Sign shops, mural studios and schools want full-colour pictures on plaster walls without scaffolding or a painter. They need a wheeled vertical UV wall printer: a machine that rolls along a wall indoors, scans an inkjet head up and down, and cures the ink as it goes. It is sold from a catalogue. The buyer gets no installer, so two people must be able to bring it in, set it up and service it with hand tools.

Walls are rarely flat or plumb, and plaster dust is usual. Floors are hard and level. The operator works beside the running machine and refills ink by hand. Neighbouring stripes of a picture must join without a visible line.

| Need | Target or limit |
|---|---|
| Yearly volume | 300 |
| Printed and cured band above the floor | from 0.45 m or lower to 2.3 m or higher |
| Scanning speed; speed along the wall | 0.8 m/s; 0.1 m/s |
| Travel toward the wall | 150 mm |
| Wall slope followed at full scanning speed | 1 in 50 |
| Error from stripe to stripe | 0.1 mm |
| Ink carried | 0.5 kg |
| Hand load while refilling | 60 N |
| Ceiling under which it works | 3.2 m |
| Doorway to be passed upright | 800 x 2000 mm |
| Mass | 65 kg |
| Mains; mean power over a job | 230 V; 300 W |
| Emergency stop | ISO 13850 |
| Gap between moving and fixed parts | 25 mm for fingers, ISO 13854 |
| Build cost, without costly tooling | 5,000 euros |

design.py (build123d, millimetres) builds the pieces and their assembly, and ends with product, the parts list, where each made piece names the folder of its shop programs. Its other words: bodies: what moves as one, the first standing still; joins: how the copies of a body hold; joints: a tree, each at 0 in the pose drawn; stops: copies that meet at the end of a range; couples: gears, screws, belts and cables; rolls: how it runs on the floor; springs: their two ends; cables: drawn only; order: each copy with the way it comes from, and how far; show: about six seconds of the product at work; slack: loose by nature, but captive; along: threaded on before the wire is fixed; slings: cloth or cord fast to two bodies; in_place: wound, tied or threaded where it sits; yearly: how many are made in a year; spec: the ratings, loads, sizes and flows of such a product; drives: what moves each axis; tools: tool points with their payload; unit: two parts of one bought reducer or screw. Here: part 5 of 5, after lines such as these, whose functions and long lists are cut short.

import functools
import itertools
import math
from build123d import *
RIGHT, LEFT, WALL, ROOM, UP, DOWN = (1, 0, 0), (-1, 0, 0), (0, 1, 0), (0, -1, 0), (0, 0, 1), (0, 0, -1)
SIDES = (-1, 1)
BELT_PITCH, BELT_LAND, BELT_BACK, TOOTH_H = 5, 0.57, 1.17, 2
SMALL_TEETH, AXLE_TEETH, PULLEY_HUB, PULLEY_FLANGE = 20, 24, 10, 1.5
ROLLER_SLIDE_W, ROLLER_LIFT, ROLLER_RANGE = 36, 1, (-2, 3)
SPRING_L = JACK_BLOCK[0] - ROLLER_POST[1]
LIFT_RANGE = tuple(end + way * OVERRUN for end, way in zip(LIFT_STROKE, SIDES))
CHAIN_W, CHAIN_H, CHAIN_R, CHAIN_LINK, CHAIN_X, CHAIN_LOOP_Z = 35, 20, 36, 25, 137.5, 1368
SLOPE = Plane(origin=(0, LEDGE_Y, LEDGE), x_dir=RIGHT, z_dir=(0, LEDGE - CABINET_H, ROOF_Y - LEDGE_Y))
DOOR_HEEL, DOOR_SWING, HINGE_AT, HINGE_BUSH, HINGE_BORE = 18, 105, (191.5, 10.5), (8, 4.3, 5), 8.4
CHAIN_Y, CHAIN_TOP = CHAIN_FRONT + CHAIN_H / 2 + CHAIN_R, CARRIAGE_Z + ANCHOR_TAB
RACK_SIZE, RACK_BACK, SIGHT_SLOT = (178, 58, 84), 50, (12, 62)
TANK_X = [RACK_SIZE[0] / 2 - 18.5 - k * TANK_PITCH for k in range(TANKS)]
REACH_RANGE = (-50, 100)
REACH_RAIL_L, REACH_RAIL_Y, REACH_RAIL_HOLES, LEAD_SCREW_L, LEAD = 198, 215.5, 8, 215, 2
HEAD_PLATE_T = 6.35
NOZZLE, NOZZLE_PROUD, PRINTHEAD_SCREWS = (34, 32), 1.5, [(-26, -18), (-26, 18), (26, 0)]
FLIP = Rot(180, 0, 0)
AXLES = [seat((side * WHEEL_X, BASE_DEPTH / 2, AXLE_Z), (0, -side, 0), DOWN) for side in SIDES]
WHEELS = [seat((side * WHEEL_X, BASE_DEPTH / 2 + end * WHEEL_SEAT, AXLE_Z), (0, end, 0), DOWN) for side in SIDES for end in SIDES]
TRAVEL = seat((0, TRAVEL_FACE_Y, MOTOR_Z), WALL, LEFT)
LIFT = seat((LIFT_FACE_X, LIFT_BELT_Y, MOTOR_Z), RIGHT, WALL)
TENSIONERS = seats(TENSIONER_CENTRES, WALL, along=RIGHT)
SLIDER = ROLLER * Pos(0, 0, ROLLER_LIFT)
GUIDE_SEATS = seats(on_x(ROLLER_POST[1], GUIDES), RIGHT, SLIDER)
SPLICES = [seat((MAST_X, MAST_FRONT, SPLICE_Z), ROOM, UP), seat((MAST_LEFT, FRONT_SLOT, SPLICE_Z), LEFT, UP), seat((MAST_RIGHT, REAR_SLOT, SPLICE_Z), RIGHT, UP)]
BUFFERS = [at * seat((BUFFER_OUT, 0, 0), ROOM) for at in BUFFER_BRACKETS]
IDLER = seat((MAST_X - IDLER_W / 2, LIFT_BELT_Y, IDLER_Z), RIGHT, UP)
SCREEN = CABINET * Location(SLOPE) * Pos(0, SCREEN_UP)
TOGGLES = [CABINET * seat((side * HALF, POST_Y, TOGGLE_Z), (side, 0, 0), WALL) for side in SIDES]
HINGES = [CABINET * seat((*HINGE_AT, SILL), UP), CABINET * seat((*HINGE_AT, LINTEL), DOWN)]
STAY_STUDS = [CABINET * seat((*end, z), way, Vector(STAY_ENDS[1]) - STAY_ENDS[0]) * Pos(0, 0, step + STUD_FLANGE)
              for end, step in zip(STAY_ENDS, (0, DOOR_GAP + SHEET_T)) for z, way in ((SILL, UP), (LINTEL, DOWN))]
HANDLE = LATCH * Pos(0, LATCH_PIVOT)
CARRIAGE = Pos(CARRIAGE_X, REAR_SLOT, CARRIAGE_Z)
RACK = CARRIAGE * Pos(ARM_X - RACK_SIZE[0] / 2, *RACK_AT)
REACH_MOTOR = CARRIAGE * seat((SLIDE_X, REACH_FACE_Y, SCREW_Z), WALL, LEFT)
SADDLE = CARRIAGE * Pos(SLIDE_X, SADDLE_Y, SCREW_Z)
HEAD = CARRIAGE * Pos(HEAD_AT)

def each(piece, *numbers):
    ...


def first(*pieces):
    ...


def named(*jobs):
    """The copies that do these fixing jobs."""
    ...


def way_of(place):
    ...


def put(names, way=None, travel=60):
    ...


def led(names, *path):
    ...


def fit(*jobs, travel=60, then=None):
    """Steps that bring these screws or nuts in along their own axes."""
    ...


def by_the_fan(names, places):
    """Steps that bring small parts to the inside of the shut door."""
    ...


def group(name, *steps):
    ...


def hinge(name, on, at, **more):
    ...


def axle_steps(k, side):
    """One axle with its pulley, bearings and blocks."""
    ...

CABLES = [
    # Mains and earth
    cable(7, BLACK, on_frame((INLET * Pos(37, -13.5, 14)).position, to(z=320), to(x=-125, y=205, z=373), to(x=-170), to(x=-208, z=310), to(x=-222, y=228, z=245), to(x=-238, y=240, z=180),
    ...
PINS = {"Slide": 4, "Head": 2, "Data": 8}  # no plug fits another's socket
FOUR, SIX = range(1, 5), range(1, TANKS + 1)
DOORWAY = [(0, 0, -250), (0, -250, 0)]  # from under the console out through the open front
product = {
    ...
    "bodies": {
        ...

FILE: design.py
        "right axle": ["Axle-2", "Pulley key-2", "Axle pulley-2", *named("right wheel screws", "right pulley screws"),
                       *[name for piece in ("Axle bearing inner ring", "Wheel key", "Wheel centre", "Tread", "Hub cap") for name in each(piece, 3, 4)]],
        "travel pulley": first("Travel output shaft", "Travel pulley") + named("travel pulley screws"),
        "left tensioner": ["Tension roller-1"],
        "right tensioner": ["Tension roller-2"],
        "roller slide": [*first("Roller slide", "Roller encoder"), *each("Shoulder screw", 1, 2), *named("encoder screws")],
        "roller": first("Roller encoder shaft", "Roller hub", "Roller tyre") + named("roller hub screws"),
        "lift pulley": first("Lift output shaft", "Lift pulley") + named("lift pulley screws"),
        "idler": ["Idler pulley-1", *each("Idler bearing outer ring", 1, 2)],
        "carriage": [*first("Lift block", "Lift block end caps", "Carriage plate", "Belt anchor", "Belt clamp", "Chain moving end", "Limit flag", "Arm", "Ink rack", "Level sensor", "Slide board", "Slide bed", "Reach rail", "Motor plate", "Reach motor",
                            "Home sensor", "Home sensor nut", "Screw support", "Screw bearing outer ring", "Tank keeper"),
                     *each("Ink tank", *SIX), *each("Slide board standoff", *FOUR), *each("Arm pin", 1, 2), *each("Plate pin", 1, 2), *each("Keeper stud", 1, 2), *each("Cable clip", 2, 3),
                     *named("runner screws", "anchor screws", "flag screws", "clamp screws", "moving link screws", "arm screws", "bed screws", "reach rail screws", "end plate screws",
                            "reach motor screws", "slide board screws", "rack screws", "keeper nuts", "carriage clip screws")],
        "chain bend": ["Chain bend-1"],
        "lead screw": first("Lead screw", "Screw bearing inner ring"),
        "head": [*first("Reach block", "Reach block end caps", "Saddle", "Lead nut", "Head cheek", "Head plate", "Head cover", "Printhead", "Nozzle plate", "Head board", "Tube grommet", "Probe hood", "Probe bracket",
                        "UV lamp", "Lamp window", "Laser post", "Laser clamp", "Cross laser", "Head lid"),
                 *each("Ink damper", *SIX), *each("Wall probe", 1, 2), *each("Probe nut", *FOUR), *each("Plate pin", 3, 4), *each("Head pin", 1, 2, 3), *each("Cable clip", 4, 5),
                 *named("saddle screws", "lead nut screws", "cheek screws", "head plate screws", "printhead screws", "cover screws", "lamp screws", "laser post screws", "laser screws",
                        "head board screws", "head board nuts", "hood screws", "hood nuts", "probe bracket screws", "probe bracket nuts",
                        "trim screws", "lid screws", "head clip screws", "head clip nuts")],
        "door": [*first("Door", "Latch body", "Latch button", "Earth stud"), "Earth terminal-3", *each("Stay stud", 3, 4), *each("Stay nut", 3, 4), *named("latch screws", "door earth nuts")],
        "latch": first("Latch handle", "Latch cam", "Cam washer") + named("cam screws"),
    },
    "joins": [
        # TIG seams, ground before the powder
        *[[panel, side, "weld"] for panel in first("Cabinet floor", "Cabinet back", "Console") for side in first("Left side", "Right side")],
        *[["Cabinet back-1", panel, "weld"] for panel in first("Cabinet floor", "Console")],
        ["Hand pocket-1", "Left side-1", "weld"], ["Hand pocket-2", "Right side-1", "weld"],
        # Stud welds
        ["Earth stud-1", "Door-1", "weld"], *[[stud, sheet, "weld"] for stud, sheet in zip(each("Stay stud", *FOUR), first("Cabinet floor", "Console", "Door", "Door"))],
        # Self-clinching: the sheet flows into a knurled undercut, which is drawn as a plain shank
        *[[nut, sheet, "press"] for jobs, sheet in ((["roller nuts"], "Base housing-1"), (["inlet nuts"], "Cabinet back-1"), (["fan nuts"], "Right side-1"),
                                                    (["switchgear nuts", "strip nuts"], "Electrical plate-1"),
                                                    (["head board nuts", "hood nuts", "probe bracket nuts", "head clip nuts"], "Head cover-1")) for nut in named(*jobs)],
        *[[nut, sheet, "press"] for nut, sheet in zip(named("toggle nuts", "hinge nuts"), first("Left side", "Left side", "Right side", "Right side", "Cabinet floor", "Console"))],
        *[[post, "Electrical plate-1", "press"] for post in each("Board standoff", *range(1, 9))],
        *[[stud, "Ink rack-1", "press"] for stud in each("Keeper stud", 1, 2)],
        *[[f"Axle bearing inner ring-{n}", f"Axle-{(n + 1) // 2}", "press"] for n in FOUR],
        *[[f"Axle bearing outer ring-{n}", f"Bearing block-{n}", "press"] for n in FOUR],
        *[[f"Tread-{n}", f"Wheel centre-{n}", "overmould"] for n in FOUR],
        *[[ring, "Idler pulley-1", "press"] for ring in each("Idler bearing outer ring", 1, 2)],
        ["Screw bearing outer ring-1", "Screw support-1", "press"],
        ["Screw bearing inner ring-1", "Lead screw-1", "press"],  # a push fit that floats endwise
        *[[pin, f"{piece}-1", "press"] for piece, pins in (("Chassis", each("Dowel", 1, 2) + each("Aligning pin", *FOUR)), ("Lower mast", ["Dowel-3", "Diamond pin-1"]), ("Lower rail", ["Aligning pin-5"]),
                                                           ("Carriage plate", each("Arm pin", 1, 2)), ("Slide bed", each("Plate pin", 1, 2)), ("Saddle", each("Plate pin", 3, 4)),
                                                           ("Head plate", each("Head pin", 1, 2, 3))) for pin in pins],
        ["Cable clip-1", "Limit socket-1", "clamp"],
        ["Idler pin-1", "Idler fork-1", "press"], ["E-clip-1", "Idler pin-1", "snap"],
        ["Touch screen-1", "Panel computer-1", "glue"],  # by the computer's maker
        ["Roller tyre-1", "Roller hub-1", "glue"], ["Door pad-1", "Left side-1", "glue"], ["Level sensor-1", "Ink rack-1", "glue"],
        ["Mains plug-1", "Mains inlet-1", "press"],  # held by its spring contacts and pulled out by hand
        *[[tank, "Ink rack-1", "rests"] for tank in each("Ink tank", *SIX)],
        *[[damper, "Printhead-1", "press"] for damper in each("Ink damper", *SIX)],  # a rubber seal in each grips its stem
    ],
    "joints": [
        hinge("travel", "frame", AXLES[0]),
        hinge("right axle", "frame", AXLES[1] * FLIP),
        hinge("travel pulley", "frame", TRAVEL),
        hinge("left tensioner", "frame", TENSIONERS[0]),
        hinge("right tensioner", "frame", TENSIONERS[1]),
        {"name": "roller slide", "type": "slide", "on": "frame", "moves": "roller slide", "at": tuple(GUIDE_SEATS[0].position), "axis": RIGHT, "range": ROLLER_RANGE},
        hinge("roller", "roller slide", SLIDER),
        {"name": "lift", "type": "slide", "on": "frame", "moves": "carriage", "at": tuple(CARRIAGE.position), "axis": UP, "range": LIFT_RANGE},
        hinge("lift pulley", "frame", LIFT),
        hinge("idler", "frame", IDLER),
        {"name": "chain bend", "type": "slide", "on": "frame", "moves": "chain bend", "at": (CHAIN_X, CHAIN_Y, CHAIN_LOOP_Z), "axis": UP, "range": [end / 2 for end in LIFT_RANGE],
         "slack": True},
        {"name": "reach", "type": "slide", "on": "carriage", "moves": "head", "at": tuple(SADDLE.position), "axis": WALL, "range": REACH_RANGE},
        hinge("lead screw", "carriage", REACH_MOTOR),
        hinge("door", "frame", HINGES[0], range=(0, DOOR_SWING), after={"latch": 90}, holds_by="hand"),
        hinge("latch", "door", HANDLE, range=(0, 90), holds_by=first("Latch body", "Latch handle")),  # the lock's own catch holds it, and the handle pops out before it turns
    ],
    "couples": [
        {"follows": "travel pulley", "drive": "travel", "between": first("Travel pulley", "Axle pulley"), "belt": "Travel belt-1"},
        {"follows": "right axle", "drive": "travel pulley", "between": ["Axle pulley-2", "Travel pulley-1"], "belt": "Travel belt-2"},
        *[{"follows": f"{side} tensioner", "drive": "travel pulley", "between": [f"Tension roller-{n}", "Travel pulley-1"], "belt": f"Travel belt-{n}", "crossed": True}
          for n, side in ((1, "left"), (2, "right"))],
        {"follows": "roller", "drive": "travel", "between": first("Roller tyre", "Tread"), "friction": True},
        {"follows": "lift pulley", "drive": "lift", "ratio": -360 / (SMALL_TEETH * BELT_PITCH), "between": first("Lift pulley", "Belt clamp"),
         "belt": "Lift belt-1"},
        {"follows": "idler", "drive": "lift pulley", "between": first("Idler pulley", "Lift pulley"), "belt": "Lift belt-1"},
        {"follows": "chain bend", "drive": "lift", "ratio": 0.5, "cable": True},
        {"follows": "lead screw", "drive": "reach", "ratio": -360 / LEAD, "between": first("Lead screw", "Lead nut"), "unit": True},
    ],
    "stops": [{"joint": "lift", "at": end, "between": ["Limit flag-1", f"Buffer-{n}"]} for n, end in enumerate(LIFT_RANGE, 1)],
    "springs": [{"copy": f"Roller spring-{n}", "from": ["roller slide", tuple(at.position)], "to": ["frame", tuple((at * Pos(0, 0, SPRING_L)).position)]} for n, at in enumerate(GUIDE_SEATS, 1)],
    "slings": [[stay, "frame", "door"] for stay in each("Door stay", 1, 2)],
    "rolls": {"along": RIGHT, "wheels": [["travel", "Tread-1"], ["travel", "Tread-2"], ["right axle", "Tread-3"], ["right axle", "Tread-4"]], "driven_by": "travel"},
    "drives": [
        {"joint": "travel", "by": first("Travel reducer", "Travel output shaft"), "rated": 10, "peak": 16, "speed": 92},  # 2 N m x 7 x 24 / 20 x 0.95 at the stall, which the belts carry; 100 mm/s
        {"joint": "lift", "by": first("Lift reducer", "Lift output shaft"), "rated": 190, "peak": 400, "speed": 800, "brake": True},  # 0.64 N m x 5 on 100 mm a turn
        {"joint": "reach", "by": first("Reach motor", "Lead screw"), "rated": 120, "peak": 200, "speed": 20},  # 0.15 N m at 1 A on 2 mm a turn; the screw locks itself
    ],
    "tools": [{"on": "Nozzle plate-1", "at": tuple((HEAD * Pos(0, HEAD_PLATE_T + NOZZLE_PROUD)).position), "payload_kg": 0.5}],  # the ink, which rides in the rack
    "cables": CABLES,
    "order": [
        axle_steps(1, "left"), axle_steps(2, "right"),
        group("travel drive", put(first("Travel reducer", "Travel output shaft", "Travel motor", "Travel encoder")), put("Travel pulley-1", WALL), *fit("travel pulley screws"),
              put("Reducer mount-1", WALL, 80), *fit("travel reducer screws", travel=80)),
        group("lift drive", put(first("Lift reducer", "Lift output shaft", "Lift motor", "Lift brake", "Lift encoder")), put("Lift pulley-1", RIGHT), *fit("lift pulley screws"),
              put("Reducer mount-2", RIGHT, 80), *fit("lift reducer screws", travel=80)),
        put("Chassis-1"), put(each("Aligning pin", *FOUR), DOWN), put("Earth terminal-2", DOWN), *fit("chassis earth screws"), *[put(f"@{name}", DOWN, 150) for name in ("travel drive", "lift drive", "left axle", "right axle")],
        {"put": each("Travel belt", 1, 2), "in_place": "threaded"},  # each endless belt is looped over its axle before that is lifted in
        *fit("hanger screws", travel=120),
        *[group(f"tensioner {n}", put(f"Tensioner bracket-{n}"), put([f"Tension stud-{n}", f"Tension roller-{n}"], ROOM), put(screw, WALL)) for n, screw in enumerate(named("tensioner screws"), 1)],
        *[led(f"@tensioner {n}", (0, 30, 0), (0, 0, -150)) for n in (1, 2)], *fit("take-up screws", travel=120),
        group("housing", put("Base housing-1"), put(each("Deck grommet", 1, 2), UP), *fit("roller nuts", travel=10, then=[(0, 0, -100)])), put("@housing", UP, 200),
        put(each("Wheel key", *FOUR), DOWN),
        *[group(f"wheel {n}", put(f"Wheel centre-{n}"), put(f"Tread-{n}", way_of(at))) for n, at in zip(FOUR, WHEELS)],
        *[put(f"@wheel {n}", way_of(at)) for n, at in zip(FOUR, WHEELS)],
        put(each("Hub cap", 1, 3), ROOM), put(each("Hub cap", 2, 4), WALL), *fit("left wheel screws", "right wheel screws"),
        group("measuring roller", put("Roller slide-1"), put(first("Roller encoder", "Roller encoder shaft"), WALL), *fit("encoder screws"), put("Roller hub-1", ROOM),
              *fit("roller hub screws"), put("Roller tyre-1", ROOM), put(each("Roller spring", 1, 2), RIGHT), put("Jack block-1", RIGHT), put(each("Shoulder screw", 1, 2), RIGHT)),
        put("@measuring roller", ROOM, 100), *fit("roller screws"),
        put(each("Dowel", 1, 2), UP), put([*each("Post", 1, 2), "Lower mast-1"], UP), *fit("foot screws", travel=160),
        put(named("gusset to post nuts", "catch nuts", "angle to mast nuts", "lower buffer nuts", "lower limit nuts", "mast clip nuts", "mark nuts", "lower splice nuts", "lower rail nuts"), UP, 1500),
        put(each("Gusset", 3, 4), WALL, 250), *fit("gusset foot screws"),

        group("crossbar", put("Crossbar-1"), put(named("gusset to crossbar nuts", "angle to crossbar nuts", "crossbar end nuts"), RIGHT, 300), put(each("Gusset", 1, 2), DOWN),
              put("Mast angle-1", UP), put("Mast angle-2", DOWN, 100), *fit("gusset to crossbar screws", "angle to crossbar screws", "crossbar end screws", travel=100)),
        put("@crossbar", ROOM, 300), *fit("gusset to post screws", "angle to mast screws"),
        group("upper mast", put("Upper mast-1"), put(named("upper splice nuts", "chain bracket nuts", "upper limit nuts", "upper buffer nuts", "upper rail nuts"), UP, 1200)),
        # The diamond pin is pressed in with its lands toward the mast's wide faces
        put(["Dowel-3", "Diamond pin-1"], UP), put("@upper mast", UP), *[put(f"Splice plate-{n}", way_of(at)) for n, at in enumerate(SPLICES, 1)], *fit("lower splice screws", "upper splice screws"),
        put("Lower rail-1", UP, 2600), *fit("lower rail screws"), put("Aligning pin-5", UP), put("Upper rail-1", UP, 1100), *fit("upper rail screws"),
        put(first("Lift block", "Lift block end caps"), UP, 350), put(each("Limit sensor", 1, 2), WALL), *fit("lower limit screws", "upper limit screws", "mark screws"),
        group("coupling", put("Limit socket-1"), put("Cable clip-1", DOWN), put("Limit plug-1", UP)), put("@coupling", WALL), *fit("mast clip screws"),
        *[group(f"stop {n}", put(f"Buffer bracket-{n}"), put(f"Buffer-{n}", way_of(at)), put(screw, way_of(at * FLIP))) for n, at, screw in zip((1, 2), BUFFERS, named("buffer screws"))],
        put("@stop 1", WALL), put("@stop 2", WALL), *fit("lower buffer screws", "upper buffer screws"), put("Chain bracket-1", RIGHT), *fit("chain bracket screws"),
        group("idler", put("Idler pulley-1"), put(first("Idler bearing outer ring", "Idler bearing inner ring"), LEFT), put("Idler sleeve-1", RIGHT),
              put(["Idler bearing outer ring-2", "Idler bearing inner ring-2"], RIGHT)),
        group("mast head", put("Idler fork-1"), put("@idler", DOWN), put(each("Idler spacer", 1, 2), DOWN), put("Idler pin-1", LEFT), put("E-clip-1", DOWN)),
        put("Top plate-1", UP), *fit("top plate screws", "tension screws"), *fit("tension nuts"), put("@mast head", DOWN),
        group("carriage plate", put("Carriage plate-1"), put(each("Arm pin", 1, 2), LEFT), put("Belt anchor-1", RIGHT), put("Limit flag-1", ROOM), *fit("anchor screws", "flag screws")),
        put("@carriage plate", LEFT, 200), *fit("runner screws"),
        {"put": ["Lift belt-1"], "in_place": "threaded"}, led("Belt clamp-1", (0, 5, 0), (0, 0, 40), (200, 0, 0)), *fit("clamp screws"),
        put(first("Chain fixed end", "Chain bend", "Chain moving end"), RIGHT, 100), *fit("fixed link screws", "moving link screws"), *fit("fixed link nuts"),
        group("saddle", put("Saddle-1"), put(each("Plate pin", 3, 4), LEFT)),
        group("reach drive", put("Motor plate-1"), put(first("Reach motor", "Lead screw"), ROOM, 260), *fit("reach motor screws", travel=260), put("Home sensor-1", ROOM),
              put("Home sensor nut-1", WALL, 260), put("@saddle", WALL, 200), put("Lead nut-1", WALL, 200), *fit("lead nut screws", travel=200),
              put("Screw support-1", WALL), put(first("Screw bearing outer ring", "Screw bearing inner ring"), WALL)),
        group("slide", put("Slide bed-1"), put(each("Plate pin", 1, 2), LEFT), put("Reach rail-1", UP), *fit("reach rail screws"), put(first("Reach block", "Reach block end caps"), WALL, 200), put("@reach drive", UP),
              *fit("end plate screws", "saddle screws"), put("Arm-1", LEFT), *fit("bed screws")),
        put("@slide", LEFT, 200), *fit("arm screws"),
        put(each("Slide board standoff", *FOUR), LEFT), put("Slide board-1", LEFT), *fit("slide board screws"), put("Cable clip-2", DOWN), put("Cable clip-3", LEFT), *fit("carriage clip screws"),
        group("print unit", put("Head plate-1"), put(each("Head pin", 1, 2, 3), ROOM), put(first("Printhead", "Nozzle plate"), ROOM), *fit("printhead screws"), put(each("Ink damper", *SIX), ROOM), put("Head cheek-1", ROOM, 100),
              *fit("head plate screws", "trim screws")),
        put("@print unit", LEFT, 200), *fit("cheek screws"),
        *[group(f"probe {n}", put(holder), put(f"Wall probe-{n}", WALL, 80), put(f"Probe nut-{n}", WALL), put(f"Probe nut-{n + 2}", ROOM, 120)) for n, holder in ((1, "Probe hood-1"), (2, "Probe bracket-1"))],
        group("head cover", put("Head cover-1"), *fit("head board nuts", "hood nuts", "probe bracket nuts", "head clip nuts", travel=20, then=[(100, 0, 0)]), put("Tube grommet-1", DOWN),
              put("@probe 1", DOWN), put("@probe 2", UP), *fit("hood screws", "probe bracket screws"), put(first("UV lamp", "Lamp window"), UP), *fit("lamp screws", travel=20, then=[(100, 0, 0)]),
              *fit("laser post screws", travel=50, then=[(60, 0, 0)]), put("Laser post-1", UP), put("Laser clamp-1", UP), put("Cross laser-1", ROOM, 100), *fit("laser screws"),
              put("Cable clip-4", DOWN), put("Cable clip-5", UP), *fit("head clip screws")),
        led("@head cover", (0, -2, 0), (-200, 0, 0)), *fit("cover screws"),
        # The board comes with its flat cables; these and the ink tubes are plugged in through the hatch
        led("Head board-1", (0, -10, 0), (-150, 0, 0)), *fit("head board screws", travel=20, then=[(-150, 0, 0)]),
        led("Head lid-1", (3, 0, 0), (0, 0, 150)), *fit("lid screws"),
        group("rack", put("Ink rack-1"), led(each("Keeper stud", 1, 2), (0, -15, 0), (0, 0, 100))),
        put("@rack", LEFT), led("Level sensor-1", (0, 0, -5), (0, -150, 0)), *fit("rack screws", travel=20, then=[(0, 0, 200)]), put(each("Ink tank", *SIX), UP, 200),
        put("Tank keeper-1", WALL), *fit("keeper nuts"),
        group("electrics", put("Electrical plate-1"), *fit("switchgear nuts", "strip nuts"), put(each("Board standoff", *range(1, 9)), WALL),
              put(first("Control supply", "Drive supply", "Lift driver", "Travel driver", "Line filter", "Contactor", "Terminal strip", "Head fuse", "Main board", "Interlock board"), ROOM),
              *fit("supply screws", "switchgear screws", "strip screws", "board screws", travel=80)),
        group("door", put("Door-1"), put(["Earth stud-1", *each("Stay stud", 3, 4)], WALL), put("Earth terminal-3", WALL), *fit("door earth nuts"),
              put(first("Latch body", "Latch button", "Latch handle"), ROOM), *fit("latch screws"), put("Latch cam-1", WALL), put("Cam washer-1", WALL), *fit("cam screws")),
        group("floor", put("Cabinet floor-1"), led(named("hinge nuts")[0], (0, 0, -10), (60, 0, 0)), put("Stay stud-1", UP)),
        group("back", put("Cabinet back-1"), *fit("inlet nuts")),
        group("left side", put("Left side-1"), put([*named("toggle nuts")[:2], "Hand pocket-1"], RIGHT)),
        group("right side", put("Right side-1"), put([*named("toggle nuts", "fan nuts")[2:], "Hand pocket-2"], LEFT)),
        group("console", put("Console-1"), led(named("hinge nuts")[1], (0, 0, 10), (60, 0, 0)), put("Stay stud-2", DOWN)),
        group("cabinet", put("@floor"), put("@back", WALL), put("@console", UP, 300), put("@left side", LEFT), put("@right side", RIGHT),
              put("Floor grommet-1", DOWN), put("Blind grommet-1", LEFT), put("Door pad-1", ROOM),
              put("Mains inlet-1", WALL, 100), *fit("inlet screws"), put([f"{use} socket-1" for use in PINS], ROOM, 220), put(each("Socket nut", 1, 2, 3), WALL),
              put(each("Plate spacer", *FOUR), ROOM, 220), *fit("spacer screws"),
              put(first("Panel computer", "Touch screen"), way_of(SCREEN), 100), *fit("computer nuts", travel=12, then=DOORWAY),
              put(first("Start button", "Start button lens"), way_of(SCREEN)), led("Start button nut-1", tuple(SLOPE.z_dir * -40), (-20, 0, 0), *DOORWAY),
              put("@electrics", ROOM, 200), *fit("plate screws", travel=180),
              put(first("Stop button", "Stop button head"), RIGHT), *[led(name, (-25, 0, 0), (0, -45, 0), *DOORWAY) for name in first("Stop button ring", "Stop contacts")],
              *fit("earth screws"), led("Earth terminal-1", (40, 0, 0), (0, -150, 0)), *fit("earth nuts", travel=40, then=[(0, -150, 0)])),
        led("@cabinet", (0, 0, 5), (0, -300, 0)), *fit("cabinet screws", travel=85, then=[(0, -180, 0)]),
        put("Hinge washer-1", UP, 20), led("@door", (12, 0, 0), (0, -60, 0)),
        *by_the_fan(each("Hinge bush", 1, 2), HINGES), *by_the_fan(named("hinge screws"), HINGES),
        {"put": each("Door stay", 1, 2), "in_place": "threaded"}, *by_the_fan(each("Stay nut", *FOUR), STAY_STUDS),
        put(first("Fan filter", "Fan"), RIGHT), *fit("fan screws"),
        *[put(f"Toggle catch-{n}", way_of(at)) for n, at in enumerate(TOGGLES, 1)], *fit("catch screws"),
        *[led([f"Toggle latch-{n}", f"Toggle grip-{n}"], (0, 2, 0), (side * 60, 0, 0)) for n, side in enumerate(SIDES, 1)], *fit("toggle screws"),
        put([f"{use} plug-1" for use in PINS], WALL, 300), put("Mains plug-1", WALL, 300),
    ],
    "show": [
        {"move": {"lift": -1400, "reach": -40}, "seconds": 1.8},
        {"move": {"reach": 40, "travel": 30}, "seconds": 1},
        {"move": {"lift": -200}, "seconds": 1.5},
        {"move": {"reach": 20, "travel": 60}, "seconds": 0.5},
        {"move": {"lift": -1400}, "seconds": 1.5},
        {"move": {"reach": -40, "travel": 180}, "seconds": 1.3},
    ],
    "spec": {"grams": 61000, "volts": 230, "watts": 300,
             "loads": [{"on": "Ink rack-1", "newtons": 60, "way": DOWN, "at": tuple((RACK * Pos(TANK_X[-1], -RACK_SIZE[1] / 2, RACK_SIZE[2])).position)}]},  # a hand that fills the last tank
}
